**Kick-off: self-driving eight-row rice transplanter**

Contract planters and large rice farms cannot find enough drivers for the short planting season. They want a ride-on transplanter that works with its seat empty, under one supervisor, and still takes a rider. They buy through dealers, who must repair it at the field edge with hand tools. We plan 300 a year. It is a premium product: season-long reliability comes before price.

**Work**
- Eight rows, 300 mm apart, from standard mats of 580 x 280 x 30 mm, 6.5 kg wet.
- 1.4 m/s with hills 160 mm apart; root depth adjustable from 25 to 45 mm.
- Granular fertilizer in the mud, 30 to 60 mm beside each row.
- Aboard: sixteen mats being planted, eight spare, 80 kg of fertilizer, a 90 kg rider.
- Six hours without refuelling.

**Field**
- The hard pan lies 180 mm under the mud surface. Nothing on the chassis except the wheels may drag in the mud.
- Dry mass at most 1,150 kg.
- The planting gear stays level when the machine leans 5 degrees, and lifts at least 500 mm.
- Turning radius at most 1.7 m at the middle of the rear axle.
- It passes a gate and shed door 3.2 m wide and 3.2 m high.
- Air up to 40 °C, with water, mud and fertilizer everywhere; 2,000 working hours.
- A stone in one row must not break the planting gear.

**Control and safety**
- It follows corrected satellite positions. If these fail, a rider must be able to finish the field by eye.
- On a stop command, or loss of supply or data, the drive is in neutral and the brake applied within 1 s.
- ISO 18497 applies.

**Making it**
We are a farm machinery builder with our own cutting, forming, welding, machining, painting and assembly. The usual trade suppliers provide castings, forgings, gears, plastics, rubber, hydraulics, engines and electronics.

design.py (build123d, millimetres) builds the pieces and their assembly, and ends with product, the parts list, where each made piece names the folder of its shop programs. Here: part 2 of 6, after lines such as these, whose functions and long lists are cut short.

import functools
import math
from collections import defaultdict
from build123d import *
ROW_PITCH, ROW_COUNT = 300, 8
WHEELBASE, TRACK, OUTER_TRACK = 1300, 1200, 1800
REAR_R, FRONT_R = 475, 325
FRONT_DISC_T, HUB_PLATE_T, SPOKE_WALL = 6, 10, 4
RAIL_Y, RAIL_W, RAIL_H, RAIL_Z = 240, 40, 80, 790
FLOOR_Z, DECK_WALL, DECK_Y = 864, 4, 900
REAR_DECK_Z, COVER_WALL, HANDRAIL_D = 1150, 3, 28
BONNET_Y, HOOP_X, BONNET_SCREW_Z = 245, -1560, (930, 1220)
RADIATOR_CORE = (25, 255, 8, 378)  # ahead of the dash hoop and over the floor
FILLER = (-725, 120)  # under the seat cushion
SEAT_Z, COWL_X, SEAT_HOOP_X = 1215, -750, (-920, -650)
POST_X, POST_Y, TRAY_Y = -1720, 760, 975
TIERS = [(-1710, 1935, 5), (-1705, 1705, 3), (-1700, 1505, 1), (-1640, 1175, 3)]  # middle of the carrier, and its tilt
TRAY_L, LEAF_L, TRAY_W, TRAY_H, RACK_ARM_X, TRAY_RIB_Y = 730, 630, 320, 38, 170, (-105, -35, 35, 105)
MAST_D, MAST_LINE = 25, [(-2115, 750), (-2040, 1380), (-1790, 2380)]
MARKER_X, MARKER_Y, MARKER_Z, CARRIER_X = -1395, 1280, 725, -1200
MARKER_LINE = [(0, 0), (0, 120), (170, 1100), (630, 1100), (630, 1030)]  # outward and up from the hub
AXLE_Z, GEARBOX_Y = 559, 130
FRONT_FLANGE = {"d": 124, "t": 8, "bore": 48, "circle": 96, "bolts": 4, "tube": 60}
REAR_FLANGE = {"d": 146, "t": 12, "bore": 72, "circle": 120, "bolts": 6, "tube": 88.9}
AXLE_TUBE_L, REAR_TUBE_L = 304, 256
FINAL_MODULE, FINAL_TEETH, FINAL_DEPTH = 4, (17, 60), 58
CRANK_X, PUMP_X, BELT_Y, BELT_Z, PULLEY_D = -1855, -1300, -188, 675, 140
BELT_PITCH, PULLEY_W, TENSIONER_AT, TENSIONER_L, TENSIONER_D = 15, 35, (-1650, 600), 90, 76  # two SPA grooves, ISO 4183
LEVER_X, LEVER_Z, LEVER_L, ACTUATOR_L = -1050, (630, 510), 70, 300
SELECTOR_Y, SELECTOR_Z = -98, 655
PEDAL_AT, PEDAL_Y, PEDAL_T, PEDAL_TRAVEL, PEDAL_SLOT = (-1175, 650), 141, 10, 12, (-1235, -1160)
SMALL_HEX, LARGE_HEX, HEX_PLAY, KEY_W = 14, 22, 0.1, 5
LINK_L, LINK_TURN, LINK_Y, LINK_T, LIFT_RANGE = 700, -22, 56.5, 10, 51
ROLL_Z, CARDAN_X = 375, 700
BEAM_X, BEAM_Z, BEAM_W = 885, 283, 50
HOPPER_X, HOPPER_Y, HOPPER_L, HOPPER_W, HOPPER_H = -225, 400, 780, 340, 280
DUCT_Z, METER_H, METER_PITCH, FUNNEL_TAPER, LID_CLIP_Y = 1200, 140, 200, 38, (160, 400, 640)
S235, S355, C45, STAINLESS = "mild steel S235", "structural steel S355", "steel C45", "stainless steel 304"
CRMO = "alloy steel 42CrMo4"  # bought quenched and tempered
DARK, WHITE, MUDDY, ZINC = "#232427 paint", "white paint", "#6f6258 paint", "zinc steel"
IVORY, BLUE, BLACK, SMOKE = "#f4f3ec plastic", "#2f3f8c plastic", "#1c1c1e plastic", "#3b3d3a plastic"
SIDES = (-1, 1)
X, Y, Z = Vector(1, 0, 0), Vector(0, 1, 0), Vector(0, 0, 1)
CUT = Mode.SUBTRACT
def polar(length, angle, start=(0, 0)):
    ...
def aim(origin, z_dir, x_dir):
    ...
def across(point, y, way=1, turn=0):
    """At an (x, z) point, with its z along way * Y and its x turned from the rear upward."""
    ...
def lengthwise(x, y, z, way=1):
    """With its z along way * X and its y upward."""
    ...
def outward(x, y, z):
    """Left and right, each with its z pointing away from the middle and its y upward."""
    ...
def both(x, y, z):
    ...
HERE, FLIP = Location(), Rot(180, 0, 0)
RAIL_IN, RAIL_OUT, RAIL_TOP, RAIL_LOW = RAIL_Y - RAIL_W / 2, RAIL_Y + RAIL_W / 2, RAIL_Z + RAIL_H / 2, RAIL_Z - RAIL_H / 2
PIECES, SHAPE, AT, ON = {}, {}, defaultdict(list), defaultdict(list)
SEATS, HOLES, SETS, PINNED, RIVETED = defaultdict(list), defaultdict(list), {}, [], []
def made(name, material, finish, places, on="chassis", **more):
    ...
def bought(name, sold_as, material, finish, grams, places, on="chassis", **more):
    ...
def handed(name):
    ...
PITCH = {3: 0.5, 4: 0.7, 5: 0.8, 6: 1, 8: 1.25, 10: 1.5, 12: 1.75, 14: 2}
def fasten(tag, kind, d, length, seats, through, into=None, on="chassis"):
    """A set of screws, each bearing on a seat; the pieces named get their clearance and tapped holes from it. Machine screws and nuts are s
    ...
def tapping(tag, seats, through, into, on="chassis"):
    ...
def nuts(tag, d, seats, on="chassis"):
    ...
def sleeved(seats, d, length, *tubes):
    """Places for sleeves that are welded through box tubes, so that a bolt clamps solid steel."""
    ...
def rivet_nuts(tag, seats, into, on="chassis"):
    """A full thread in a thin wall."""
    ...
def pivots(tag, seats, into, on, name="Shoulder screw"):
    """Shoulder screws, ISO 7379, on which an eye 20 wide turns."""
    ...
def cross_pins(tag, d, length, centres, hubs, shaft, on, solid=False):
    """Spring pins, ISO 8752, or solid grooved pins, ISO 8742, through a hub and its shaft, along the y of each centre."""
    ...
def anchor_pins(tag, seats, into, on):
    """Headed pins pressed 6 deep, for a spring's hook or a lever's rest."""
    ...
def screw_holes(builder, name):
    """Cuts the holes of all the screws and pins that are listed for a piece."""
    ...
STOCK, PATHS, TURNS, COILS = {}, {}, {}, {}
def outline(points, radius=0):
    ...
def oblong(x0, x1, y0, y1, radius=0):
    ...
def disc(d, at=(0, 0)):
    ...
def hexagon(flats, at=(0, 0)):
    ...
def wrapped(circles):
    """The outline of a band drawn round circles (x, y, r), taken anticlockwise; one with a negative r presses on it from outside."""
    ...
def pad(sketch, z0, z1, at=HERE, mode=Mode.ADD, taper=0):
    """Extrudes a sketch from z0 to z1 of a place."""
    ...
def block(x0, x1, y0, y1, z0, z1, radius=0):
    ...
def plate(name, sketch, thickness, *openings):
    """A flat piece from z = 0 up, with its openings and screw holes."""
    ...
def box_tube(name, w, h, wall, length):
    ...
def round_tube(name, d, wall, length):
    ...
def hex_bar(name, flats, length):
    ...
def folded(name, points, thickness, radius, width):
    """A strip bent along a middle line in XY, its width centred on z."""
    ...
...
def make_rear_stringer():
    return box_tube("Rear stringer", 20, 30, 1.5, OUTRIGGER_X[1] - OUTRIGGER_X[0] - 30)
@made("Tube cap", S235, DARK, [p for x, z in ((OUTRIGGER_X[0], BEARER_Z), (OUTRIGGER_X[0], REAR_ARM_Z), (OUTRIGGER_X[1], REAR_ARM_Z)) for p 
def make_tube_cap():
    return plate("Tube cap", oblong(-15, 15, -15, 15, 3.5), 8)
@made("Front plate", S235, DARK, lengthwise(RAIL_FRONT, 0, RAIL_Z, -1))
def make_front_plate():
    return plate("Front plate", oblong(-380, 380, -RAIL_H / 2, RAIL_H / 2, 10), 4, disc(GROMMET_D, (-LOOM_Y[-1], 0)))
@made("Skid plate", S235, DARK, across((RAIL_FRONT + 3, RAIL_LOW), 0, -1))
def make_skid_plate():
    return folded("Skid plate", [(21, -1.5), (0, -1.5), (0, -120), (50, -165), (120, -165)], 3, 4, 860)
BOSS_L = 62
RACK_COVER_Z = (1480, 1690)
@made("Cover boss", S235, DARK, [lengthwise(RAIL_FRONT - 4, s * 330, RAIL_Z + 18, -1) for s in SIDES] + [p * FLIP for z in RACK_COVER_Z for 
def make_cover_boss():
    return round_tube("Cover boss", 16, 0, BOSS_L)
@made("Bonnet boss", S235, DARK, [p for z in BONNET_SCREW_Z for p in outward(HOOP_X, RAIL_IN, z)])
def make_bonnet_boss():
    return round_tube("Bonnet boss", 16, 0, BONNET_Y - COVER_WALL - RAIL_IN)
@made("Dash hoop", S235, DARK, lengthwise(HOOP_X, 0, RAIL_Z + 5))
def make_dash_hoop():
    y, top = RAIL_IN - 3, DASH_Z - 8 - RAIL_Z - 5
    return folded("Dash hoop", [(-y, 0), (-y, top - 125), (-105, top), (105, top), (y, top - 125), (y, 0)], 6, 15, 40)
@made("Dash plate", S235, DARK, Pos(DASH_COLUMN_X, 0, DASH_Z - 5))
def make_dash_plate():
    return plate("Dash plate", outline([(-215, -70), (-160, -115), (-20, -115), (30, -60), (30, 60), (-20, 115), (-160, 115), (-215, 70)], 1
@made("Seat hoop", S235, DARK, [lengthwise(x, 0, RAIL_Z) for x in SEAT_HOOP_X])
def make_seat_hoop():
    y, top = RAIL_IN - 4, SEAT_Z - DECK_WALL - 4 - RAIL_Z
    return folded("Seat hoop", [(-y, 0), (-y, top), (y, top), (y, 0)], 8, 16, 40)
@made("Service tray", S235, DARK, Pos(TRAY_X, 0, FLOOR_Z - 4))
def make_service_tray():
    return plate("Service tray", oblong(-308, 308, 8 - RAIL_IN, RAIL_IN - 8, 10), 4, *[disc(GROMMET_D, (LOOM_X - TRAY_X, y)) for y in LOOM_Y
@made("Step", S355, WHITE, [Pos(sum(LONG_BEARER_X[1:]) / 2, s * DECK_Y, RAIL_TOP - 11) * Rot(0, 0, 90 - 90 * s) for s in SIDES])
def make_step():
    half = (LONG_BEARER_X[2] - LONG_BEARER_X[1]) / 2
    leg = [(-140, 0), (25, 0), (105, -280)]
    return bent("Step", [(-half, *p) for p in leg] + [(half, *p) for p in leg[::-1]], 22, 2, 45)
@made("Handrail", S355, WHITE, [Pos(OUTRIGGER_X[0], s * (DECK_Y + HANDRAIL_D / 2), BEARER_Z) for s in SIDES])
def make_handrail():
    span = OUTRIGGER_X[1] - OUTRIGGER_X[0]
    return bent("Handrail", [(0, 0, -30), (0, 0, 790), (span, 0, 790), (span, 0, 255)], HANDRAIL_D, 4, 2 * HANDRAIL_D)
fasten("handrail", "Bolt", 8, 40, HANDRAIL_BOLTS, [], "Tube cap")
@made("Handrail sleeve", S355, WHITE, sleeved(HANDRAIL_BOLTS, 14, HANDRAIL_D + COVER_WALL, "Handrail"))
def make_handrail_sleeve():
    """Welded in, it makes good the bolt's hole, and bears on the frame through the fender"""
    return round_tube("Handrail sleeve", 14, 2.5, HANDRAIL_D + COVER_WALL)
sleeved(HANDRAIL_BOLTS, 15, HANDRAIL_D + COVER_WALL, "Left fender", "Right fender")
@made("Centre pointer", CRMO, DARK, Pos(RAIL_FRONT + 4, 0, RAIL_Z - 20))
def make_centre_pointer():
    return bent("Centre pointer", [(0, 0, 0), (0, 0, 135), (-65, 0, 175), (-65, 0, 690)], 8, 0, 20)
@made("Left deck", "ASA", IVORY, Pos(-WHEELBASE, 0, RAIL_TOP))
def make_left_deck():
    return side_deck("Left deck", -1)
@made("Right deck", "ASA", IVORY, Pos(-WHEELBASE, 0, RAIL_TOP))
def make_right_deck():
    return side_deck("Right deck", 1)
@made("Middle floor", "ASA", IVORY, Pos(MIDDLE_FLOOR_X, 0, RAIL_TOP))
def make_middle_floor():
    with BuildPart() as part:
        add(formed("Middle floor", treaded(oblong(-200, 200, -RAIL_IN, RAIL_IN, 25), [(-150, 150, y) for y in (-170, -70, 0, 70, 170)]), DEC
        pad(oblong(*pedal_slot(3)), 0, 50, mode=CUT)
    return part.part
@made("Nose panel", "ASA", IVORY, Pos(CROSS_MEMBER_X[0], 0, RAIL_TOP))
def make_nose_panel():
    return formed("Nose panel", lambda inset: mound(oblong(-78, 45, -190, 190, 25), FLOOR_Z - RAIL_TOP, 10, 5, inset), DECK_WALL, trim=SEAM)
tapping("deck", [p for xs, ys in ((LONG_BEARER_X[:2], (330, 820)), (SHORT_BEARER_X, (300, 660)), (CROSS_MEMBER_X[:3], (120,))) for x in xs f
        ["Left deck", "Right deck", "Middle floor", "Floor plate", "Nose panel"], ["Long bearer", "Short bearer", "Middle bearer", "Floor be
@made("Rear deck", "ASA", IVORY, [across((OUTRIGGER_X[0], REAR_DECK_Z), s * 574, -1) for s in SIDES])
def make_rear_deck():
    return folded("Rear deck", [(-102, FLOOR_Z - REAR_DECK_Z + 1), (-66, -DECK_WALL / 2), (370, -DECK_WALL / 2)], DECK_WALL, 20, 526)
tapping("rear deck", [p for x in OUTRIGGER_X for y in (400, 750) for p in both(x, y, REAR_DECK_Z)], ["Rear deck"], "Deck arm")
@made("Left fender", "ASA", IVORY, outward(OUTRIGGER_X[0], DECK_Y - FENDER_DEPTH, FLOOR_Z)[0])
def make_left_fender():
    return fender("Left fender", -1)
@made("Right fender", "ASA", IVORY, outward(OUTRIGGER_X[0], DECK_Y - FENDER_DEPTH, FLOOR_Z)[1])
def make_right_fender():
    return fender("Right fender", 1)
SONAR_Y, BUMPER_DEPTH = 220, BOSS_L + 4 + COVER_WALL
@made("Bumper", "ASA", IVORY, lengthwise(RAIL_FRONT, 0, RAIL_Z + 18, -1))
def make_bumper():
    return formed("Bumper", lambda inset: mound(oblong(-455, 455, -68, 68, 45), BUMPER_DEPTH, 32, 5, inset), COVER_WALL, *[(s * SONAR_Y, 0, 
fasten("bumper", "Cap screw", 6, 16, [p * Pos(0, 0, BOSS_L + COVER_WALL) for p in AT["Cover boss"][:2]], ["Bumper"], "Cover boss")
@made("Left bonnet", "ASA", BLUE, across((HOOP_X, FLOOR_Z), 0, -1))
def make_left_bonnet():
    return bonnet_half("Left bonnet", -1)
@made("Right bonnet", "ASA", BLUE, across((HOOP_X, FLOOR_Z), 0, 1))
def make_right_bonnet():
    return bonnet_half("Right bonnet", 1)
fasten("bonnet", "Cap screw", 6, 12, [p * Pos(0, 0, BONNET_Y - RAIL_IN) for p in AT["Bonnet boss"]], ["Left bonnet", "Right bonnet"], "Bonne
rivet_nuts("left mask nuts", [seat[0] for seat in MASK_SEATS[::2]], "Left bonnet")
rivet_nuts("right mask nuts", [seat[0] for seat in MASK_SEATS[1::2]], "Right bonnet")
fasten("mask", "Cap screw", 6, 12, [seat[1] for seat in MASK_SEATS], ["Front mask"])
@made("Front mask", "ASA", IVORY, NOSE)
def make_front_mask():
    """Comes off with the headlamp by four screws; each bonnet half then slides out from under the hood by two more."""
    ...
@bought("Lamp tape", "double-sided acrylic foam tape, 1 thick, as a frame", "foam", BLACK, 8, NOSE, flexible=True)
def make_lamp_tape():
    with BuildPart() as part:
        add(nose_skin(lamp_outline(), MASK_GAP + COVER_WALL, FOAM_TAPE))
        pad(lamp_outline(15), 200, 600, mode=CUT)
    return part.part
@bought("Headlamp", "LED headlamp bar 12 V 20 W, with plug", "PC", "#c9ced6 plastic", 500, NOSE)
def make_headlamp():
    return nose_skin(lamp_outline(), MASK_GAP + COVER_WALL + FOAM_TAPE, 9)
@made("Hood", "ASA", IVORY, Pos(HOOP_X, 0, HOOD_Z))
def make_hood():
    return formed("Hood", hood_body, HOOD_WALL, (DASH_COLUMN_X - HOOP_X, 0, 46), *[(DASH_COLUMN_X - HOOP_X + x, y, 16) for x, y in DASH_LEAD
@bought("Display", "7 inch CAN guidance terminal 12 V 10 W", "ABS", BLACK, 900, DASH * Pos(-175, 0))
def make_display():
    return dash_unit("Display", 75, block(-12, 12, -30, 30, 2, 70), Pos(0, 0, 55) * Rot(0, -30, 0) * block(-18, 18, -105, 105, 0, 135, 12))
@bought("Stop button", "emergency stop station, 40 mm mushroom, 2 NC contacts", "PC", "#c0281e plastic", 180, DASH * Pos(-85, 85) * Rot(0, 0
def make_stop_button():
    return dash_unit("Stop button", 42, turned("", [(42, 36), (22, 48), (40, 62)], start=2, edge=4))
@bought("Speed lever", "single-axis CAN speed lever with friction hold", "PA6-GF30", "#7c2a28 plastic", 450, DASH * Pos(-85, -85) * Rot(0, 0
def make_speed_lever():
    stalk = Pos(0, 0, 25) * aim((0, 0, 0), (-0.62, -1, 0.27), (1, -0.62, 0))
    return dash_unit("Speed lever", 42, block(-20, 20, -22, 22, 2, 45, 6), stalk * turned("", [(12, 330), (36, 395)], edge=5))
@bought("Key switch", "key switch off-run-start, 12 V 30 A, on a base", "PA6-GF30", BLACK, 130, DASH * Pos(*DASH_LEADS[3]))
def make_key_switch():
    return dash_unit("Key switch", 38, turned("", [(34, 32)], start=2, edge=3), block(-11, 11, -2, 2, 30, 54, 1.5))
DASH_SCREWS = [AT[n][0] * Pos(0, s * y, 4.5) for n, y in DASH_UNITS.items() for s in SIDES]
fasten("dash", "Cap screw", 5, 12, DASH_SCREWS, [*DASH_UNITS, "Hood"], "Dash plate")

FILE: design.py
SEATS["Dash hoop"] += [(p, 6, 20, False) for p in DASH_SCREWS if abs(p.position.X - HOOP_X) < 20]  # room for the screws' tips


FILLER_WELL = (FILLER[0] - COWL_X, FILLER[1], 86)  # cut with a hole saw
COWL_FRONT, COWL_DRAFT, HATCH_D = -312, 6, 120
HATCH = Pos(COWL_X + COWL_FRONT, 30, FLOOR_Z) * Rot(0, COWL_DRAFT, 0) * lengthwise(0, 0, 205, -1)
SEATS["Seat cowl"].append((HATCH, HATCH_D, DECK_WALL, False))


@made("Seat cowl", "ASA", BLUE, Pos(COWL_X, 0, FLOOR_Z))
def make_seat_cowl():
    return formed("Seat cowl", lambda inset: mound(oblong(COWL_FRONT, 322, -305, 305, 100), SEAT_Z - FLOOR_Z, 45, COWL_DRAFT, inset), DECK_WALL, FILLER_WELL, trim=SEAM)


@bought("Service hatch", "rubber blanking grommet for a 120 hole", "rubber EPDM", "black rubber", 110, HATCH)
def make_service_hatch():
    """Pulls out to reach the battery's poles and the fuses"""
    return turned("", [(HATCH_D + 2, -DECK_WALL), (HATCH_D, 0), (HATCH_D + 16, 3)], start=-DECK_WALL - 2)


@bought("Seat", "high-back tractor seat shell with padded backrest", "ABS", BLACK, 6500, Pos(COWL_X, 0, SEAT_Z))
def make_seat():
    with BuildPart() as part:
        pad(oblong(-230, 230, -205, 205, 70), 0, 8)
        for z, x, thick, wide in ((4, 175, 110, 400), (130, 195, 130, 470), (380, 225, 125, 450), (530, 250, 105, 330), (585, 258, 60, 200)):
            with BuildSketch(Plane.XY.offset(z)):
                with Locations((x, 0)):
                    RectangleRounded(thick, wide, 0.4 * thick)
        loft()
        pad(disc(FILLER_WELL[2], FILLER_WELL[:2]), 0, 8, mode=CUT)
        screw_holes(part, "Seat")
    return part.part


SEAT_BOLTS = [p for x in SEAT_HOOP_X for p in both(x, 140, SEAT_Z + 8)]
fasten("seat", "Bolt", 8, 20, SEAT_BOLTS, ["Seat", "Seat cowl"], "Seat hoop")


@bought("Seat cushion", "vinyl-covered seat cushion 400 x 460", "foam", BLACK, 1400, Pos(COWL_X, 0, SEAT_Z + 8))
def make_seat_cushion():
    with BuildPart() as part:
        pad(oblong(-270, 112, -230, 230, 80), 0, 115)
        fillet(part.edges().group_by(Axis.Z)[-1], 50)
        fillet(part.edges().group_by(Axis.Z)[0], 25)
        for bolt in SEAT_BOLTS:
            pad(disc(24, (bolt.position.X - COWL_X, bolt.position.Y)), 0, 8, mode=CUT)
    return part.part


# ---------------------------------------------------------------- spare seedling racks, mast and markers

@made("Post carrier", S235, DARK, outward(POST_X, RAIL_OUT, RAIL_TOP - 32))
def make_post_carrier():
    return box_tube("Post carrier", 50, 60, 3, POST_Y - 36 - RAIL_OUT)


@made("Rack flange", S235, DARK, [p for y in (POST_Y - 36, POST_Y - 28) for p in outward(POST_X, y, RAIL_TOP - 32)])
def make_rack_flange():
    return plate("Rack flange", oblong(-66, 66, -70, 30, 10), 8)


RACK_BOLTS = [p * Pos(e * 48, z, 16) for p in AT["Rack flange"][:2] for e in SIDES for z in (-52, 12)]
fasten("rack", "Bolt", 10, 25, RACK_BOLTS, ["Rack flange"])
nuts("rack nuts", 10, [p * Pos(0, 0, -16) * FLIP for p in RACK_BOLTS])


@made("Rack post", S235, DARK, both(POST_X, POST_Y, 675))
def make_rack_post():
    return box_tube("Rack post", 60, 40, 2, 1065)


TIER = [Pos(x, 0, z) * Rot(0, tilt, 0) for x, z, tilt in TIERS]
RACK_BAR_L, RACK_ARM_H = 520, 40


@made("Rack bar", S235, DARK, [tier * lengthwise(-RACK_BAR_L / 2 + 65 * (k == 0), s * (POST_Y + 30), 0) for k, tier in enumerate(TIER) for s in SIDES])
def make_rack_bar():
    return box_tube("Rack bar", 20, RACK_ARM_H, 2, RACK_BAR_L)


@made("Rack arm", S235, DARK, [tier * p for tier in TIER for e in SIDES for p in outward(e * RACK_ARM_X, POST_Y + 40, 0)])
def make_rack_arm():
    return box_tube("Rack arm", 20, RACK_ARM_H, 1.5, 300)


@made("Rack link", S235, DARK, [across((x, z), s * (POST_Y + 16) + 4, -1, 42) for x, z in ((-1875, 1712), (-1640, 1700)) for s in SIDES])
def make_rack_link():
    return plate("Rack link", wrapped([(0, 0, 18), (322, 0, 18)]), 8)


def tray(name, length, trim=0):
    """A dish with four ribs, on which the mat slides."""
    def body(inset):
        with BuildPart() as part:
            add(mound(oblong(-length / 2, length / 2, -TRAY_W / 2, TRAY_W / 2, 45), TRAY_H, 10, 22, inset))
            with BuildSketch(Plane.XY.offset(TRAY_H - inset)):
                for y in TRAY_RIB_Y:
                    add(oblong(50 - length / 2, length / 2 - 50, y - 17, y + 17))
            extrude(amount=-4, taper=72, mode=CUT)
        return part.part
    return formed(name, body, COVER_WALL, *[(x, 0, 24) for x in (-250, 0, 250)], trim=trim)


@made("Spare tray", "ASA", IVORY, [tier * p * FLIP for tier in TIER[:3] for p in both(0, TRAY_Y, RACK_ARM_H / 2 + TRAY_H)])
def make_spare_tray():
    return tray("Spare tray", TRAY_L)


@made("Tray leaf", "ASA", IVORY, [tier * p for tier in TIER[:3] for p in both(0, TRAY_Y, -RACK_ARM_H / 2 - TRAY_H)] + [TIER[3] * p * FLIP for p in both(0, TRAY_Y, RACK_ARM_H / 2 + TRAY_H)])
def make_tray_leaf():
    return tray("Tray leaf", LEAF_L, trim=0.5)


for tray_name in ("Spare tray", "Tray leaf"):
    tapping(tray_name.lower(), [p * Pos(e * RACK_ARM_X, e * 70, TRAY_H - COVER_WALL) * FLIP for p in AT[tray_name] for e in SIDES], [tray_name], "Rack arm")


@made("Rack cover", "ASA", BLACK, [aim((POST_X, s * (POST_Y - 20), sum(RACK_COVER_Z) / 2), Y * -s, X * s) for s in SIDES])
def make_rack_cover():
    rim = outline([(-90, -200), (90, -200), (135, 80), (75, 300), (-75, 300), (-135, 80)], 55)
    return formed("Rack cover", lambda inset: mound(rim, BOSS_L + COVER_WALL, 25, 8, inset), COVER_WALL, trim=SEAM)


fasten("rack cover", "Cap screw", 6, 16, [p * Pos(0, 0, BOSS_L + COVER_WALL) for p in AT["Cover boss"][2:]], ["Rack cover"], "Cover boss")
MAST_Y = RAIL_IN - MAST_D / 2


@made("Mast", S355, DARK, Pos(MAST_LINE[0][0], 0, MAST_LINE[0][1]))
def make_mast():
    leg = [(x - MAST_LINE[0][0], z - MAST_LINE[0][1]) for x, z in MAST_LINE]
    return bent("Mast", [(x, -MAST_Y, z) for x, z in leg] + [(x, MAST_Y, z) for x, z in leg[::-1]], MAST_D, 3, 60)


MAST_RISE = math.degrees(math.atan2(MAST_LINE[1][1] - MAST_LINE[0][1], MAST_LINE[1][0] - MAST_LINE[0][0]))
MAST_BOLTS = [across(polar(up, MAST_RISE, MAST_LINE[0]), s * RAIL_OUT, s) for up in (20, 62) for s in SIDES]
fasten("mast", "Bolt", 8, 80, MAST_BOLTS, ["Mast"])
nuts("mast nuts", 8, [p * Pos(0, 0, -RAIL_W - MAST_D) * FLIP for p in MAST_BOLTS])
ANTENNA = Pos(MAST_LINE[2][0] + 62, 0, MAST_LINE[2][1] + MAST_D / 2 + 3)
ANTENNA_H = 80


@made("Antenna plate", S235, DARK, ANTENNA * Pos(0, 0, -3))
def make_antenna_plate():
    return plate("Antenna plate", oblong(-122, 122, -135, 135, 55), 3, disc(16, (-92, 0)))


@bought("Receiver", "RTK GNSS receiver with antenna and inertial unit, 12 V 6 W", "PC", SMOKE, 1300, ANTENNA)
def make_receiver():
    return plate("Receiver", oblong(-70, 70, -75, 75, 25), ANTENNA_H - COVER_WALL)


@made("Antenna hood", "ASA", IVORY, ANTENNA)
def make_antenna_hood():
    return formed("Antenna hood", lambda inset: mound(oblong(-124, 124, -137, 137, 60), ANTENNA_H, 38, 12, inset), COVER_WALL, trim=SEAM)


@bought("Radio box", "remote-stop radio and buzzer, 12 V 2 W", "PC", "#30343c plastic", 600, ANTENNA * Pos(5, 0, -3) * FLIP)
def make_radio_box():
    with BuildPart() as part:
        pad(oblong(-45, 45, -72, 72, 12), 0, 4)
        add(mound(oblong(-52, 52, -50, 50, 30), 115, 22, 2))
        screw_holes(part, "Radio box")
    return part.part


STATUS_LAMP = (172, 70)  # behind and above the antenna's foot


@made("Lamp bracket", S235, DARK, ANTENNA * across((0, 0), 0, -1))
def make_lamp_bracket():
    x, z = STATUS_LAMP
    return folded("Lamp bracket", [(70, -5), (x - 42, -5), (x - 42, z - 2), (x + 36, z - 2)], 4, 4, 70)


@bought("Status lamp", "three-tier LED signal tower 60 x 285, CAN, 12 V 3 W", "PC", "#d5dae6 plastic", 450, ANTENNA * Pos(STATUS_LAMP[0], 0, STATUS_LAMP[1]))
def make_status_lamp():
    return turned("Status lamp", [step for z in (120, 170, 220, 270) for step in ((60, z), (57, z + 3))] + [(60, 285)], edge=3)


fasten("status lamp", "Cap screw", 5, 12, [AT["Status lamp"][0] * p * FLIP for p in both(0, 18, -4)], ["Lamp bracket"], "Status lamp")
fasten("receiver", "Cap screw", 5, 16, [AT["Radio box"][0] * p for p in both(0, 62, 4)], ["Radio box", "Antenna plate"], "Receiver")
fasten("antenna hood", "Cap screw", 5, 12, [ANTENNA * p for p in both(0, 55, ANTENNA_H)], ["Antenna hood"], "Receiver")


@bought("Side sonar", "ultrasonic obstacle sensor in a sealed housing, 12 V 1 W", "ASA", "#d9d9d4 plastic", 500, outward(POST_X, POST_Y + 20, 790))
def make_side_sonar():
    with BuildPart() as part:
        pad(oblong(-25, 25, -112, 112, 10), 0, 4)
        add(mound(oblong(-50, 50, -90, 90, 18), 80, 10, 2))
        pad(disc(30), 76, 80, mode=CUT)
        screw_holes(part, "Side sonar")
    return part.part


tapping("side sonar", [p * q for p in AT["Side sonar"] for q in both(0, 101, 4)], ["Side sonar"], "Rack post")


@bought("Front sonar", "ultrasonic obstacle sensor, 24 mm push-in, 12 V 1 W", "PBT-GF30", BLACK, 30, [AT["Bumper"][0] * Pos(s * SONAR_Y, 0, BUMPER_DEPTH) for s in SIDES])
def make_front_sonar():
    return turned("", [(24.2, 0), (30, 3)], start=-28)


@made("Marker carrier", S235, WHITE, outward(CARRIER_X, RAIL_OUT, RAIL_TOP - 20))
def make_marker_carrier():
    return box_tube("Marker carrier", 40, 40, 2.5, MARKER_Y - RAIL_OUT + 30)


MARKERS = handed("marker")
MARKER = [aim((MARKER_X, s * MARKER_Y, MARKER_Z), -X, Y * s) for s in SIDES]
MARKER_MOTOR = "worm gear motor 12 V 60 W with limit switches, 25 N m, 15 rpm"


@bought("Marker motor", MARKER_MOTOR, "aluminium", WHITE, 3200, MARKER)
def make_marker_motor():
    high = RAIL_TOP - 40 - MARKER_Z
    with BuildPart() as part:
        add(block(-170, 45, -high, high, -225, -25, 18))
        pad(disc(20.2), -65, -25, mode=CUT)
        pad(oblong(-40, 40, -38, 38, 14), 39, 45, Pos(0, 0, -150) * Rot(0, 90, 0), CUT)
        screw_holes(part, "Marker motor")
    return part.part


@bought("Marker motor shaft", MARKER_MOTOR, "steel", "steel", 200, MARKER, MARKERS)
def make_marker_motor_shaft():
    return turned("Marker motor shaft", [(19.95, 22)], start=-65)


MARKER_BOLTS = [p for y in (MARKER_Y - 130, MARKER_Y) for p in both(CARRIER_X, y, RAIL_TOP)]
fasten("marker motor", "Bolt", 8, 55, MARKER_BOLTS, [], "Marker motor")


@made("Frame sleeve", S235, DARK, sleeved(MAST_BOLTS + MARKER_BOLTS, 14, RAIL_W, "Frame rail", "Marker carrier"))
def make_frame_sleeve():
    return round_tube("Frame sleeve", 14, 2.5, RAIL_W)


@made("Marker hub", S235, WHITE, [p * Pos(0, 0, -20) for p in MARKER], MARKERS)
def make_marker_hub():
    STOCK["Marker hub"] = {"type": "rect", "w": 40, "h": 40}
    return plate("Marker hub", oblong(-20, 20, -20, 20), 40, disc(20))


cross_pins("marker pin", 6, 40, [p * Rot(0, 0, -90) for p in MARKER], ["Marker hub"], "Marker motor shaft", MARKERS)


@made("Marker arm", CRMO, WHITE, [Pos(MARKER_X, s * MARKER_Y, MARKER_Z + 20) * Rot(0, 0, 90 - 90 * s) for s in SIDES], MARKERS)
def make_marker_arm():
    """Swung down by 82 degrees, it draws the middle line of the next pass, 2400 to the side."""
    return bent("Marker arm", [(0, *p) for p in MARKER_LINE], 14, 0, 42)


MARKER_TIPS = [p * Pos(0, *MARKER_LINE[-1]) * FLIP for p in AT["Marker arm"]]


@made("Marker wheel", "PP", IVORY, [p * Pos(0, 0, 0.6) for p in MARKER_TIPS], handed("marker wheel"))
def make_marker_wheel():
    star = [polar(r, 60 * k + a) for k in range(6) for r, a in ((88, -18), (122, -9), (122, 9), (88, 18))]
    return plate("Marker wheel", outline(star, 5), 19, disc(10.4), *[disc(32, polar(54, 60 * k)) for k in range(6)])


pivots("marker wheel", MARKER_TIPS, "Marker arm", MARKERS)


@made("Side pointer", CRMO, WHITE, both(CARRIER_X + 20, MARKER_Y - 70, RAIL_TOP + 6))
def make_side_pointer():
    return bent("Side pointer", [(0, 0, 0), (-580, 0, 0), (-592, 0, -405)], 12, 0, 24)


def rod_tips(name):
    """At the free end of each copy of a bent rod, looking back along it."""
    SHAPE[name]()
    before, end = (Vector(p) for p in PATHS[name]["points"][-2:])
    return [p * aim(end, before - end, Y) for p in AT[name]]


def pointer_cap(rod, d, length):
    with BuildPart() as part:
        add(turned("", [(d, length - 5)], start=-5, edge=1))
        pad(disc(rod - 0.2), 0, length, mode=CUT)
    return part.part


@bought("Pointer cap", "soft push-on cap 17 x 25 for a 12 rod", "TPE", "#c0281e plastic", 4, rod_tips("Side pointer"))
def make_pointer_cap():
    return pointer_cap(12, 17, 25)


@bought("Sight grip", "soft push-on grip 20 x 150 for an 8 rod", "TPE", "#c0281e plastic", 40, rod_tips("Centre pointer"))
def make_sight_grip():
    return pointer_cap(8, 20, 150)


# ---------------------------------------------------------------- fertilizer unit

DUCT_W, DUCT_ENDS = 60, (-820, 900)
METER_Y = [(k - (ROW_COUNT - 1) / 2) * METER_PITCH for k in range(ROW_COUNT)]
METER_Z, METER_AXIS = DUCT_Z + DUCT_W / 2, 60


@made("Hopper post", S235, DARK, both(HOPPER_X, RAIL_Y, RAIL_TOP))
def make_hopper_post():
    return box_tube("Hopper post", 50, 30, 2.5, DUCT_Z - DUCT_W / 2 - RAIL_TOP)


@made("Air duct", S235, DARK, outward(HOPPER_X, DUCT_ENDS[0], DUCT_Z)[1])
def make_air_duct():
    with BuildPart() as part:
        add(box_tube("Air duct", DUCT_W, DUCT_W, 2, DUCT_ENDS[1] - DUCT_ENDS[0]))
        for y in METER_Y:
            pad(disc(22), 0, DUCT_W, Pos(0, 0, y - DUCT_ENDS[0]) * Rot(-90, 0, 0), CUT)
    return part.part


@made("Duct cap", S235, DARK, outward(HOPPER_X, DUCT_ENDS[1], DUCT_Z)[1])
def make_duct_cap():
    return plate("Duct cap", oblong(-DUCT_W / 2, DUCT_W / 2, -DUCT_W / 2, DUCT_W / 2, 3), 3)


METER = "fluted-roller granule metering unit with air venturi, 14 hex drive"


@bought("Meter", METER, "PA6-GF30", BLACK, 650, [Pos(HOPPER_X, y, METER_Z) for y in METER_Y])
def make_meter():
    shaft = Pos(0, 0, METER_AXIS) * Rot(90, 0, 0)
    with BuildPart() as part:
        pad(oblong(-28, 28, -62, 62, 8), 0, 4)
        pad(outline([(-28, 0), (28, 0), (52, 50), (60, METER_H), (-60, METER_H), (-52, 50)]), -42, 42, Rot(90, 0, 0))
        pad(disc(28), 0, 70, lengthwise(0, 0, 20))
        pad(disc(50.4), -30.2, 30.2, shaft, CUT)
        pad(disc(18), -42, 42, shaft, CUT)
        pad(disc(22), 0, METER_H, mode=CUT)
        pad(disc(40), METER_AXIS, METER_H, mode=CUT)
        pad(disc(20), 0, 70, lengthwise(0, 0, 20), CUT)
        screw_holes(part, "Meter")
    return part.part


@bought("Meter roller", METER, "acetal (POM)", IVORY, 120, [across((HOPPER_X, METER_Z + METER_AXIS), y - 30) for y in METER_Y], "metering")
def make_meter_roller():
    return plate("", disc(50), 60, hexagon(SMALL_HEX + HEX_PLAY), *[disc(12, polar(25, 45 * k)) for k in range(8)])


@made("Meter shaft", STAINLESS, "stainless steel", across((HOPPER_X, METER_Z + METER_AXIS), METER_Y[0] - 45), "metering")
def make_meter_shaft():
    return hex_bar("Meter shaft", SMALL_HEX, 2 * METER_Y[-1] + 135)


METER_MOTOR = "worm gear motor 12 V 40 W with encoder and CAN driver, 8 N m, 40 rpm"


@bought("Meter motor", METER_MOTOR, "aluminium", BLACK, 1400, Pos(HOPPER_X, METER_Y[-1] + 140, METER_Z))
def make_meter_motor():
    with BuildPart() as part:
        pad(oblong(-28, 28, -60, 60, 8), 0, 4)
        add(block(-40, 40, -40, 40, 2, 105, 8))
        pad(disc(60), 0, 130, lengthwise(0, 0, 65, -1))
        pad(disc(28.2), 10, 40, Pos(0, 0, METER_AXIS) * Rot(90, 0, 0), CUT)
        screw_holes(part, "Meter motor")
    return part.part


@bought("Meter motor hub", METER_MOTOR, "steel", "steel", 150, across((HOPPER_X, METER_Z + METER_AXIS), METER_Y[-1] + 65), "metering")
def make_meter_motor_hub():
    return turned("Meter motor hub", [(28, 65)], socket=SMALL_HEX + HEX_PLAY)


cross_pins("meter pin", 5, 28, [AT["Meter motor hub"][0] * Pos(0, 0, 10) * FLIP], ["Meter motor hub"], "Meter shaft", "metering")
tapping("meter", [p * Pos(s * 20, s * 52, 4) for p in AT["Meter"] + AT["Meter motor"] for s in SIDES], ["Meter", "Meter motor"], "Air duct")
HOPPER_TOP = METER_Z + METER_H + HOPPER_H


@functools.cache
def hopper_body(inset):
    """Ends in a funnel over each meter, steep enough to run empty."""
    shrink = inset * math.tan(math.radians(45 - FUNNEL_TAPER / 2))
    with BuildPart() as part:
        for y in METER_Y[4:]:
            pad(oblong(shrink - 56, 56 - shrink, shrink - 35, 35 - shrink, 20 - shrink), HOPPER_H - inset, -1, Pos(0, y - HOPPER_Y), taper=-FUNNEL_TAPER)
        fillet([edge for edge in part.edges() if abs(math.remainder(edge.center().Y, METER_PITCH)) < 0.01], 8 + inset)
        fillet(part.edges().group_by(Axis.Z)[-1], 10 - inset)
        add(mound(oblong(-HOPPER_W / 2, HOPPER_W / 2, -HOPPER_L / 2, HOPPER_L / 2, 70), HOPPER_H + 20, 10, 4, inset), mode=Mode.INTERSECT)
        fillet([edge for edge in part.edges(Select.NEW) if edge.bounding_box().min.Z > 1], 7 - inset)
    return part.part


@made("Hopper", "ASA", SMOKE, [p * FLIP for p in both(HOPPER_X, HOPPER_Y, HOPPER_TOP)])
def make_hopper():
    return formed("Hopper", hopper_body, COVER_WALL, *[(0, y - HOPPER_Y, 40) for y in METER_Y[4:]])


fasten("hopper", "Cap screw", 6, 16, [p * Pos(42 * (-1) ** k, 0, METER_H + COVER_WALL) for k, p in enumerate(AT["Meter"])], ["Hopper"], "Meter")
LID_H, LID_LAP, HOPPER_LEAN = 48, 32, math.tan(math.radians(4))
LID_OVER = LID_LAP * HOPPER_LEAN + COVER_WALL * math.hypot(1, HOPPER_LEAN)


@made("Hopper lid", "ASA", "#4b4d4e plastic", both(HOPPER_X, HOPPER_Y, HOPPER_TOP - LID_LAP))
def make_hopper_lid():
    rim = oblong(-HOPPER_W / 2 - LID_OVER, HOPPER_W / 2 + LID_OVER, -HOPPER_L / 2 - LID_OVER, HOPPER_L / 2 + LID_OVER, 70 + LID_OVER)
    return formed("Hopper lid", lambda inset: mound(rim, LID_H, 12, 4, inset), COVER_WALL)


LID_CLIPS = [aim((HOPPER_X + e * HOPPER_W / 2, s * y, HOPPER_TOP), Y * -e, X * e) for s in SIDES for e in SIDES for y in (LID_CLIP_Y if e > 0 else LID_CLIP_Y[1:])]
CLIP_SEATS = [p * Rot(0, 0, -4) * lengthwise(0, -62, 0) for p in LID_CLIPS]
rivet_nuts("clip nuts", CLIP_SEATS, "Hopper")
fasten("lid clip", "Cap screw", 6, 12, [p * Pos(0, 0, 0.8) for p in CLIP_SEATS], ["Lid clip"])


@bought("Lid clip", "spring lid clip 30 wide, stainless strip 0.8", "stainless spring steel 301", "stainless steel", 24, LID_CLIPS, flexible=True)
def make_lid_clip():
    top = LID_H - LID_LAP
    line = [(0.4 + z * HOPPER_LEAN, z) for z in (-74, -48)] + [(LID_OVER + 2, -LID_LAP - 5), (LID_OVER + 2, top + 5), (-16, top), (-24, top + 6)]
    return folded("Lid clip", line, 0.8, 2, 30)


@bought("Blower", "radial blower 12 V 150 W with intake duct and 60 square outlet", "PP", IVORY, 3000, Pos(HOPPER_X, DUCT_ENDS[0], DUCT_Z))
def make_blower():
    fan, mouth = lengthwise(0, -95, 72), outward(0, 0, 0)[0]
    with BuildPart() as part:
        add(fan * turned("", [(200, 42)], start=-42, edge=20))
        add(fan * turned("", [(110, -105), (92, 0)], start=-178, edge=14))
        add(fan * bent("", [(0, 0, 0), (0, 0, 200), (0, -50, 330)], 80, 0, 200))
        add(fan * aim((0, -50, 330), (0, -50, 130), X) * turned("", [(96, 8)], start=-40, edge=6))
        pad(oblong(-34, 34, -34, 34, 7), -40, 70, mouth)
        pad(oblong(-30.2, 30.2, -30, 30, 3), -40, 0, mouth, CUT)
        screw_holes(part, "Blower")
    return part.part


tapping("blower", [Pos(HOPPER_X + s * 14, DUCT_ENDS[0] + 22, DUCT_Z - 34) * FLIP for s in SIDES], ["Blower"], "Air duct")


# ---------------------------------------------------------------- engine and transmission

ENGINE = "three-cylinder water-cooled diesel engine 0.76 l, 17 kW at 3000 rpm, with starter, 60 A alternator and stop solenoid"
CRANK = Pos(CRANK_X, 0, BELT_Z)
ENGINE_FEET, ENGINE_BASE, MOUNT_H = [(e * 125, s * 120) for e in SIDES for s in SIDES], -55, 35
SMALL_SOCKET, LARGE_SOCKET, TIGHT_SOCKET = SMALL_HEX + HEX_PLAY, LARGE_HEX + HEX_PLAY, SMALL_HEX - 0.04


@made("Engine cradle", S355, DARK, lengthwise(CRANK_X, 0, BELT_Z + ENGINE_BASE - MOUNT_H - 2))
def make_engine_cradle():
    """Its walls stand under the rails, which leaves room to change the belts."""
    rise = RAIL_LOW - AT["Engine cradle"][0].position.Z
    return folded("Engine cradle", [(-RAIL_Y, rise), (-RAIL_Y, 0), (RAIL_Y, 0), (RAIL_Y, rise)], 4, 6, 304)


@bought("Engine mount", "rubber bobbin mount 50 x 35, 70 Shore A, M8 stud and M8 socket", "steel", "black rubber", 150, [CRANK * Pos(x, y, ENGINE_BASE) for x, y in ENGINE_FEET],
        threads=[{"male": True, "d": 8, "pitch": PITCH[8], "from": [0, 0, 0], "to": [0, 0, 12]}])
def make_engine_mount():
    return turned("Engine mount", [(50, 0), (8, 12)], start=-MOUNT_H)


SEATS["Engine"] += [(p * FLIP, 8, 12, True) for p in AT["Engine mount"]]
fasten("engine", "Bolt", 8, 16, [p * Pos(0, 0, -MOUNT_H - 4) * FLIP for p in AT["Engine mount"]], ["Engine cradle"], "Engine mount")


@bought("Engine", ENGINE, "cast iron", "#4a4d52 paint", 79000, CRANK)
def make_engine():
    with BuildPart() as part:
        pad(oblong(-142, 142, -145, 145, 15), ENGINE_BASE, ENGINE_BASE + 14)
        add([block(-105, 105, -160, 140, ENGINE_BASE + 5, 120, 22), block(-80, 80, -150, 140, 90, 350, 14), block(-88, 88, -155, 140, 330, 410, 10), block(-55, 55, -140, 125, 390, 460, 20)])
        pad(disc(250), -168, -140, Rot(-90, 0, 0))
        pad(disc(110), -20, 120, Pos(95, 0, 270) * Rot(-90, 0, 0))
        pad(disc(80), -150, 20, Pos(105, 0, 160) * Rot(-90, 0, 0))
        split(bisect_by=Plane.XY.offset(ENGINE_BASE))
        pad(disc(35.2), -174, -100, Rot(-90, 0, 0), CUT)
        screw_holes(part, "Engine")
    return part.part


def stub_shaft(name, d, start, shoulder, end, flats):
    """The shaft of a bought unit: round up to a shoulder, then a hexagon."""
    with BuildPart() as part:
        pad(disc(d), start, shoulder)
        pad(hexagon(flats), shoulder, end)
        screw_holes(part, name)
    return part.part


def socket_shaft(name, d, start, floor, end, flats):
    """The shaft of a bought unit, with a hexagon socket in its end."""
    with BuildPart() as part:
        pad(disc(d), start, end)
        pad(hexagon(flats), floor, end, mode=CUT)
        screw_holes(part, name)
    return part.part


PULLEYS = [across((x, BELT_Z), BELT_Y, -1) for x in (CRANK_X, PUMP_X)]


@bought("Crankshaft", ENGINE, "steel", "steel", 650, PULLEYS[0], "engine")
def make_crankshaft():
    return stub_shaft("Crankshaft", 35, -88, -PULLEY_W / 2, 9, LARGE_HEX)


@bought("Pulley", "V-belt pulley SPA 140, two grooves, 22 hex bore", "cast iron", "blackened steel", 2400, PULLEYS, ["engine", "pump"])
def make_pulley():
    r, half = PULLEY_D / 2, PULLEY_W / 2
    grooves = [(r + dr, s * BELT_PITCH / 2 + dz) for s in SIDES for dr, dz in ((3, -6.4), (-7, -3), (-11, -3), (-11, 3), (-7, 3), (3, 6.4))]
    with BuildPart() as part:
        with BuildSketch(Plane.XZ):
            Polygon((0, -half), (r + 3, -half), *grooves, (r + 3, half), (20, half), (20, 14), (0, 14), align=None)
        revolve()
        pad(hexagon(LARGE_SOCKET), -half, 9.5, mode=CUT)
        screw_holes(part, "Pulley")
    return part.part


fasten("pulley", "Bolt", 8, 20, [p * Pos(0, 0, 14) for p in PULLEYS], ["Pulley"], ["Crankshaft", "Pump shaft"], ["engine", "pump"])


@bought("V-belt", "cogged V-belt XPA 1557, 13 x 10", "rubber", "black rubber", 170, [PULLEYS[0] * Pos(0, 0, s * BELT_PITCH / 2) for s in SIDES])
def make_v_belt():
    """The two carry 24 kW at 3000 rpm."""
    r, span = PULLEY_D / 2, PUMP_X - CRANK_X
    roller = (TENSIONER_AT[0] + TENSIONER_L - CRANK_X, TENSIONER_AT[1] - BELT_Z, -TENSIONER_D / 2 - 3)
    with BuildPart() as part:
        with BuildSketch(Plane.YZ.offset(span)):
            Polygon((r + 3, -6.4), (r + 3, 6.4), (r - 7, 3), (r - 7, -3), align=None)
        sweep(path=wrapped([(span, 0, r), (0, 0, r), roller]).wire())
    return part.part


TENSIONER = "sprung belt tensioner, 90 arm, 150 N, with 76 x 40 flat roller on ball bearings"

@made("Tensioner bracket", S235, DARK, across(TENSIONER_AT, -RAIL_OUT, -1))
def make_tensioner_bracket():
    return plate("Tensioner bracket", oblong(-35, 35, -30, RAIL_Z - TENSIONER_AT[1], 8), 8)


@bought("Tensioner", TENSIONER, "steel", ZINC, 750, across(TENSIONER_AT, BELT_Y, -1))
def make_tensioner():
    """Bears on the slack side, and keeps the belts tight as the engine moves on its mounts."""
    with BuildPart() as part:
        pad(disc(52), 27, RAIL_OUT + BELT_Y)
        pad(wrapped([(0, 0, 26), (TENSIONER_L, 0, 15)]), 20.2, 27)
        add(Pos(TENSIONER_L, 0) * turned("", [(26, -20.2), (17, 22)], start=-24))
        screw_holes(part, "Tensioner")
    return part.part


@bought("Tensioner roller", TENSIONER, "steel", "steel", 450, AT["Tensioner"][0] * Pos(TENSIONER_L, 0, -20), "tensioner roller")
def make_tensioner_roller():
    return ring(TENSIONER_D, 17.06, 40)


fasten("tensioner", "Bolt", 10, 25, [AT["Tensioner bracket"][0] * Pos(0, 0, 8)], ["Tensioner bracket"], "Tensioner")


def engine_unit(name, half, *solids):
    with BuildPart() as part:
        pad(oblong(-half, half, -15, 15, 6), 0, 4)
        add(solids)
        screw_holes(part, name)
    return part.part


RADIATOR, RADIATOR_FACE = outward(HOOP_X, 0, FLOOR_Z)[1], BONNET_Y - COVER_WALL - 5
RADIATOR_EARS, RADIATOR_FOOT = (130, 290), (146, -58)


@bought("Radiator", "radiator 230 x 370 with 12 V 160 W suction fan, thermal switch and coolant", "aluminium", "#2a2b2d paint", 8500, RADIATOR)
def make_radiator():
    """Stands on the frame, clear of the engine. It draws 0.42 m3/s through the bonnet's slots, and the air leaves by the bay's open underside."""
    (x, z), (rear, _, low, _) = RADIATOR_FOOT, RADIATOR_CORE
    with BuildPart() as part:
        pad(oblong(*RADIATOR_CORE, 6), RADIATOR_FACE - 60, RADIATOR_FACE)
        for ear in RADIATOR_EARS:
            pad(oblong(-14, rear + 10, ear - 15, ear + 15, 5), RAIL_IN, RAIL_IN + 4)
        pad(oblong(x - 20, x + 20, z - 14, low + 10, 5), RAIL_IN - 4, RAIL_IN)
        screw_holes(part, "Radiator")
    return part.part


@bought("Radiator seal", "self-adhesive foam strip 10 x 7, as a frame", "foam", BLACK, 12, RADIATOR * Pos(0, 0, RADIATOR_FACE))
def make_radiator_seal():
    """Squeezed to 5 by the bonnet, so that no hot air comes round again."""
    return plate("", oblong(*RADIATOR_CORE, 6), 5, oblong(*[edge + 10 * (-1) ** k for k, edge in enumerate(RADIATOR_CORE)]))


fasten("radiator", "Bolt", 6, 12, [RADIATOR * Pos(0, z, RAIL_IN + 4) for z in RADIATOR_EARS], ["Radiator"], "Dash hoop")
rivet_nuts("radiator nut", [RADIATOR * Pos(*RADIATOR_FOOT, RAIL_IN) * FLIP], "Frame rail")
fasten("radiator foot", "Bolt", 6, 16, [RADIATOR * Pos(*RADIATOR_FOOT, RAIL_IN - 4) * FLIP], ["Radiator"])


@bought("Muffler", "exhaust silencer 90 x 230 with manifold, in an insulating jacket", "steel", "grey steel", 3500, CRANK * outward(0, 155, 372)[0])
def make_muffler():
    return engine_unit("Muffler", 70, lengthwise(0, 136, 0) * turned("", [(90, 220)], start=-10, edge=10), block(0, 36, 0, 120, 1, 36))


@bought("Air cleaner", "dry air cleaner 120 x 240", "PP", BLACK, 1300, CRANK * Pos(0, 0, 460) * Rot(0, 0, 90))
def make_air_cleaner():
    return engine_unit("Air cleaner", 95, Pos(0, -40, 72) * Rot(90, 0, 0) * turned("", [(120, 120)], start=-120, edge=10), block(-25, 25, -15, 15, 2, 30))


fasten("engine units", "Bolt", 8, 16, [AT[n][0] * Pos(e * x, 0, 4) for n, x in (("Muffler", 55), ("Air cleaner", 82)) for e in SIDES], ["Muffler", "Air cleaner"], "Engine")
TRANSMISSION = ("hydrostatic transaxle 17 kW: axial-piston pump and hydraulic motor, reduction gearbox, limited-slip differential, wet brake with separate lever and pedal cams, "
                "gear pump, and ground-speed PTO with a planting clutch that stops in one position and freewheels in reverse")
FINAL_SPAN = FINAL_MODULE * sum(FINAL_TEETH) / 2
FINAL_TURN = 180 - math.degrees(math.asin((AXLE_Z - REAR_R) / FINAL_SPAN))
FRONT_AXLE, REAR_AXLE = (-WHEELBASE, AXLE_Z), polar(FINAL_SPAN, FINAL_TURN, (0, REAR_R))
LINK = polar(LINK_L, LINK_TURN)
PTO_AT = (CARDAN_X - LINK[0], ROLL_Z - LINK[1])
TAIL_X, LEVER_Y = -950, RAIL_IN - 36
LEVERS = ["speed lever", "brake lever", "planting clutch", "side clutch"]
CONTROLS = ([across((LEVER_X, z), s * LEVER_Y, s, 90) for z, s in ((LEVER_Z[0], 1), (LEVER_Z[1], 1), (LEVER_Z[1], -1))]
            + [across((REAR_AXLE[0], SELECTOR_Z), SELECTOR_Y, -1, 90)])
PEDAL = across(PEDAL_AT, PEDAL_Y, -1)
PEDAL_HOOK, PEDAL_SPRING_L, PILOT_L = (26, 50), 72, 6


@bought("Transmission", TRANSMISSION, "aluminium", "#55575a paint", 72000, Pos(-WHEELBASE, 0, AXLE_Z))
def make_transmission():
    back = AT["Transmission"][0].inverse()
    axle = back * across(FRONT_AXLE, 0)
    with BuildPart() as part:
        add([block(-68, 160, -GEARBOX_Y + 8, GEARBOX_Y - 8, -85, 140, 25), block(40, TAIL_X + WHEELBASE, -105, 105, -99, 161, 20)])
        pad(disc(FRONT_FLANGE["d"]), -GEARBOX_Y, GEARBOX_Y, axle)
        add(axle * turned("", [(FRONT_FLANGE["bore"] - 0.1, GEARBOX_Y + PILOT_L)], start=-GEARBOX_Y - PILOT_L))
        pad(disc(85), -100, -21, back * PULLEYS[1])
        pad(disc(35.2), -88, -21, back * PULLEYS[1], CUT)
        pad(disc(40.2), -GEARBOX_Y - PILOT_L, GEARBOX_Y + PILOT_L, axle, CUT)
        for shaft in (*CONTROLS[:3], AT["Pedal shaft"][0]):
            pad(disc(44), -94, -2, back * shaft)
            pad(disc(26.2), -50, 0, back * shaft, CUT)
        pad(disc(20, (PEDAL_HOOK[0] + PEDAL_SPRING_L + 3, PEDAL_HOOK[1])), 8, 55, back * PEDAL)
        for z, d, depth in ((AXLE_Z, 40.2, WHEELBASE + TAIL_X), (PTO_AT[1], 28.2, 45)):
            pad(disc(d), -depth, 0, back * lengthwise(TAIL_X, 0, z), CUT)
        screw_holes(part, "Transmission")
    return part.part


@bought("Pump shaft", TRANSMISSION, "steel", "steel", 650, PULLEYS[1], "pump")
def make_pump_shaft():
    return stub_shaft("Pump shaft", 35, -88, -PULLEY_W / 2, 9, LARGE_HEX)


@bought("Side gear", TRANSMISSION, "steel", "steel", 1170, outward(-WHEELBASE, 0, AXLE_Z), handed("front shaft"))
def make_side_gear():
    return socket_shaft("", 40, 0.15, GEARBOX_Y - 30, GEARBOX_Y - 0.5, LARGE_SOCKET)


@bought("Rear output", TRANSMISSION, "steel", "steel", 3150, lengthwise(TAIL_X, 0, AXLE_Z), "propeller")
def make_rear_output():
    return socket_shaft("Rear output", 40, 20.3 - WHEELBASE - TAIL_X, -15, 20, LARGE_SOCKET)


@bought("PTO output", TRANSMISSION, "steel", "steel", 200, lengthwise(TAIL_X, 0, PTO_AT[1]), "pto")
def make_pto_output():
    return socket_shaft("", 28, -45, -30, 5, SMALL_SOCKET)


@bought("Control shaft", TRANSMISSION, "steel", "steel", 200, CONTROLS[:3], LEVERS[:3])
def make_control_shaft():
    return stub_shaft("", 26, -50, 0, 8, SMALL_HEX + 0.04)


@made("Control lever", S355, ZINC, CONTROLS, LEVERS)
def make_control_lever():
    return plate("Control lever", wrapped([(0, 0, 18), (LEVER_L, 0, 13)]), 8, hexagon(SMALL_HEX))


@bought("Pedal shaft", TRANSMISSION, "steel", "steel", 240, PEDAL * Pos(0, 0, PEDAL_T / 2) * FLIP, "brake pedal")
def make_pedal_shaft():
    return stub_shaft("", 26, -50, 0, PEDAL_T, LARGE_HEX + 0.04)


PEDAL_TOP = (-62, 350)


@made("Brake pedal", S355, DARK, PEDAL * Pos(0, 0, -PEDAL_T / 2), "brake pedal")
def make_brake_pedal():
    """The rider's own brake, which needs no current; the ends of the floor plate's slot are its stops."""
    (x, z), (hook, at) = PEDAL_TOP, PEDAL_HOOK
    edge = [(-24, -24), (24, -24), (hook, at - 10), (hook, at + 10), (15, 150), (15, 240), (x + 25, z - 45), (x + 25, z - 8), (x - 25, z - 8), (x - 25, z - 38), (-15, 230), (-15, 150), (-24, 40)]
    return plate("Brake pedal", outline(edge, 5), PEDAL_T, hexagon(LARGE_HEX), disc(5, (hook - 6, at)))


@made("Pedal pad", S235, DARK, lengthwise(PEDAL_AT[0] + PEDAL_TOP[0], PEDAL_Y + PEDAL_T / 2 + 2, PEDAL_AT[1] + PEDAL_TOP[1]), "brake pedal")
def make_pedal_pad():
    return folded("Pedal pad", [(0, -36), (0, 0), (-55, 0)], 4, 4, 80)


fasten("pedal pad", "Bolt", 6, 16, [PEDAL * Pos(PEDAL_TOP[0] + e * 13, PEDAL_TOP[1] - 24, -PEDAL_T / 2 - 4) * FLIP for e in SIDES], ["Pedal pad"], "Brake pedal", "brake pedal")
anchor_pins("pedal anchor", [PEDAL * Pos(PEDAL_HOOK[0] + PEDAL_SPRING_L + 3, PEDAL_HOOK[1], 8) * FLIP], "Transmission", "chassis")


@made("Pedal spring", STAINLESS, "stainless steel", PEDAL * lengthwise(*PEDAL_HOOK, 1))
def make_pedal_spring():
    return coil("Pedal spring", 2, 14, 18, 60, PEDAL_SPRING_L, "hooks")


@made("Actuator bracket", S235, DARK, [across((LEVER_X + ACTUATOR_L, RAIL_Z), s * (RAIL_IN - 4) + 4, -1) for s in SIDES])
def make_actuator_bracket():
    return plate("Actuator bracket", oblong(-25, 25, LEVER_Z[1] + LEVER_L - 25 - RAIL_Z, 20, 8), 8)


@made("Selector bracket", S235, DARK, across((REAR_AXLE[0] - ACTUATOR_L, SELECTOR_Z + LEVER_L), SELECTOR_Y + 28, -1))
def make_selector_bracket():
    return plate("Selector bracket", oblong(-25, 25, -20, 47, 6), 8)


HEAD_X = BEAM_X - BEAM_W / 2 - 8
ACTUATOR, ROLL_ACTUATOR = (f"self-locking linear actuator 12 V 120 W, 80 stroke, {gearing}, with position sensor, CAN driver and a capacitor pack "
                           "that runs it to its safe position when the stop loop opens or supply or bus fail" for gearing in ("1000 N, 55 mm/s", "2500 N, 22 mm/s"))
LIGHT_ACTUATOR = {"tube": 32, "rod": 16, "eye": 24, "neck": 24, "pin": 10}
HEAVY_ACTUATOR = {"tube": 35, "rod": 18, "eye": 28, "neck": 18, "pin": 12}
ACTUATORS = ["speed", "brake", "planting clutch", "side clutch", "roll"]  # safe: neutral, brake on, planting off, both sides in, level
ACTUATOR_AT = ([p * Pos(LEVER_L, s * ACTUATOR_L, 18) * FLIP * Rot(0, 0, 90 * s) for p, s in zip(CONTROLS, (1, 1, -1))]
               + [AT["Selector bracket"][0] * Pos(0, 0, 18), aim((HEAD_X - 10, 0, ROLL_Z + 120), -X, (0, *polar(1, -10)))])


def actuator_case(size):
    with BuildPart() as part:
        pad(wrapped([(0, 0, size["eye"] / 2), (62, 0, size["neck"] / 2)]), -10, 10)
        pad(disc(size["tube"]), 62, 240, lengthwise(0, 0, 0))
        add(block(60, 95, -18, 18, -16, 54, 6))
        pad(disc(36), 90, 170, lengthwise(0, 0, 35))
        pad(disc(size["rod"] + 0.2), 100, 240, lengthwise(0, 0, 0), CUT)
        pad(disc(size["pin"] + 0.05), -10, 10, mode=CUT)
    return part.part


def actuator_rod(size):
    with BuildPart() as part:
        pad(disc(size["rod"]), 142, ACTUATOR_L - 6, lengthwise(0, 0, 0))
        pad(disc(size["eye"], (ACTUATOR_L, 0)), -10, 10)
        pad(disc(size["pin"] + 0.05, (ACTUATOR_L, 0)), -10, 10, mode=CUT)
    return part.part


@bought("Actuator", ACTUATOR, "aluminium", "aluminium", 1600, ACTUATOR_AT[:4], [f"{n} actuator" for n in ACTUATORS[:4]])
def make_actuator():
    return actuator_case(LIGHT_ACTUATOR)


@bought("Actuator rod", ACTUATOR, "stainless steel", "chrome", 250, ACTUATOR_AT[:4], [f"{n} rod" for n in ACTUATORS[:4]])
def make_actuator_rod():
    return actuator_rod(LIGHT_ACTUATOR)


@bought("Roll actuator", ROLL_ACTUATOR, "aluminium", "aluminium", 1800, ACTUATOR_AT[4], "roll actuator")
def make_roll_actuator():
    """Levels the planter with the full platform at either end of its stroke."""
    return actuator_case(HEAVY_ACTUATOR)


@bought("Roll actuator rod", ROLL_ACTUATOR, "stainless steel", "chrome", 370, ACTUATOR_AT[4], "roll rod")
def make_roll_actuator_rod():
    return actuator_rod(HEAVY_ACTUATOR)


pivots("actuator foot", [p * Pos(0, 0, -10) for p in ACTUATOR_AT[:3]], "Actuator bracket", "chassis")
pivots("selector foot", [ACTUATOR_AT[3] * Pos(0, 0, -10)], "Selector bracket", "chassis")
pivots("actuator eye", [p * Pos(ACTUATOR_L, 0, 10) * FLIP for p in ACTUATOR_AT[:4]], "Control lever", LEVERS)
pivots("roll foot", [ACTUATOR_AT[4] * Pos(0, 0, 10) * FLIP], "Hitch web", "hitch", "Shoulder screw 12")
pivots("roll eye", [ACTUATOR_AT[4] * Pos(ACTUATOR_L, 0, -10)], "Head plate", "planter", "Shoulder screw 12")


@bought("Lift valve", "proportional lift valve with raise and lower coils, load check and priority port, 12 V 2 A, 180 bar, G1/4", "steel", ZINC, 2800, Pos(-1185, 0, AXLE_Z + 161) * Rot(0, 0, 90))
def make_lift_valve():
    return engine_unit("Lift valve", 85, block(-50, 50, -30, 30, 0, 65, 3))


fasten("valve", "Bolt", 8, 16, [AT["Lift valve"][0] * Pos(e * 70, 0, 4) for e in SIDES], ["Lift valve"], "Transmission")

# ---------------------------------------------------------------- axles

AXLE_END, REAR_AXLE_END = GEARBOX_Y + AXLE_TUBE_L + 2 * FRONT_FLANGE["t"], GEARBOX_Y + REAR_TUBE_L + 2 * REAR_FLANGE["t"]
HUB_Y = TRACK / 2 - 10 - HUB_PLATE_T
SPACER_L = (OUTER_TRACK - TRACK) / 2 + 20 - 2 * REAR_FLANGE["t"]
INNER_WHEEL_TURN, WHEEL_TWIST = FINAL_TURN - 27 * 360 / FINAL_TEETH[1], 90  # the outer wheel's spokes stand between the inner one's
REAR_WHEELS, FRONT_WHEELS, KNUCKLES = handed("rear wheel"), handed("front wheel"), handed("knuckle")
FRONT_TUBES, REAR_TUBES = [across(FRONT_AXLE, s * GEARBOX_Y, s) for s in SIDES], [across(REAR_AXLE, s * GEARBOX_Y, s, FINAL_TURN) for s in SIDES]
SPACERS = [across((0, REAR_R), s * (HUB_Y + HUB_PLATE_T), s, INNER_WHEEL_TURN) for s in SIDES]


def flanges_of(tubes, flange, length, twist=0):
    """Both ends of each tube, with z toward the joint face."""
    return [p * q for p in tubes for q in (Pos(0, 0, flange["t"]) * FLIP, Pos(0, 0, flange["t"] + length) * Rot(0, 0, twist))]


@made("Axle tube", S355, DARK, [p * Pos(0, 0, FRONT_FLANGE["t"]) for p in FRONT_TUBES])
def make_axle_tube():
    return round_tube("Axle tube", FRONT_FLANGE["tube"], 5, AXLE_TUBE_L)


@made("Rear axle tube", S355, DARK, [p * Pos(0, 0, REAR_FLANGE["t"]) for p in REAR_TUBES])
def make_rear_axle_tube():
    return round_tube("Rear axle tube", REAR_FLANGE["tube"], 5, REAR_TUBE_L)


@made("Wheel spacer", S355, MUDDY, [p * Pos(0, 0, REAR_FLANGE["t"]) for p in SPACERS], REAR_WHEELS)
def make_wheel_spacer():
    return round_tube("Wheel spacer", REAR_FLANGE["tube"], 5, SPACER_L)
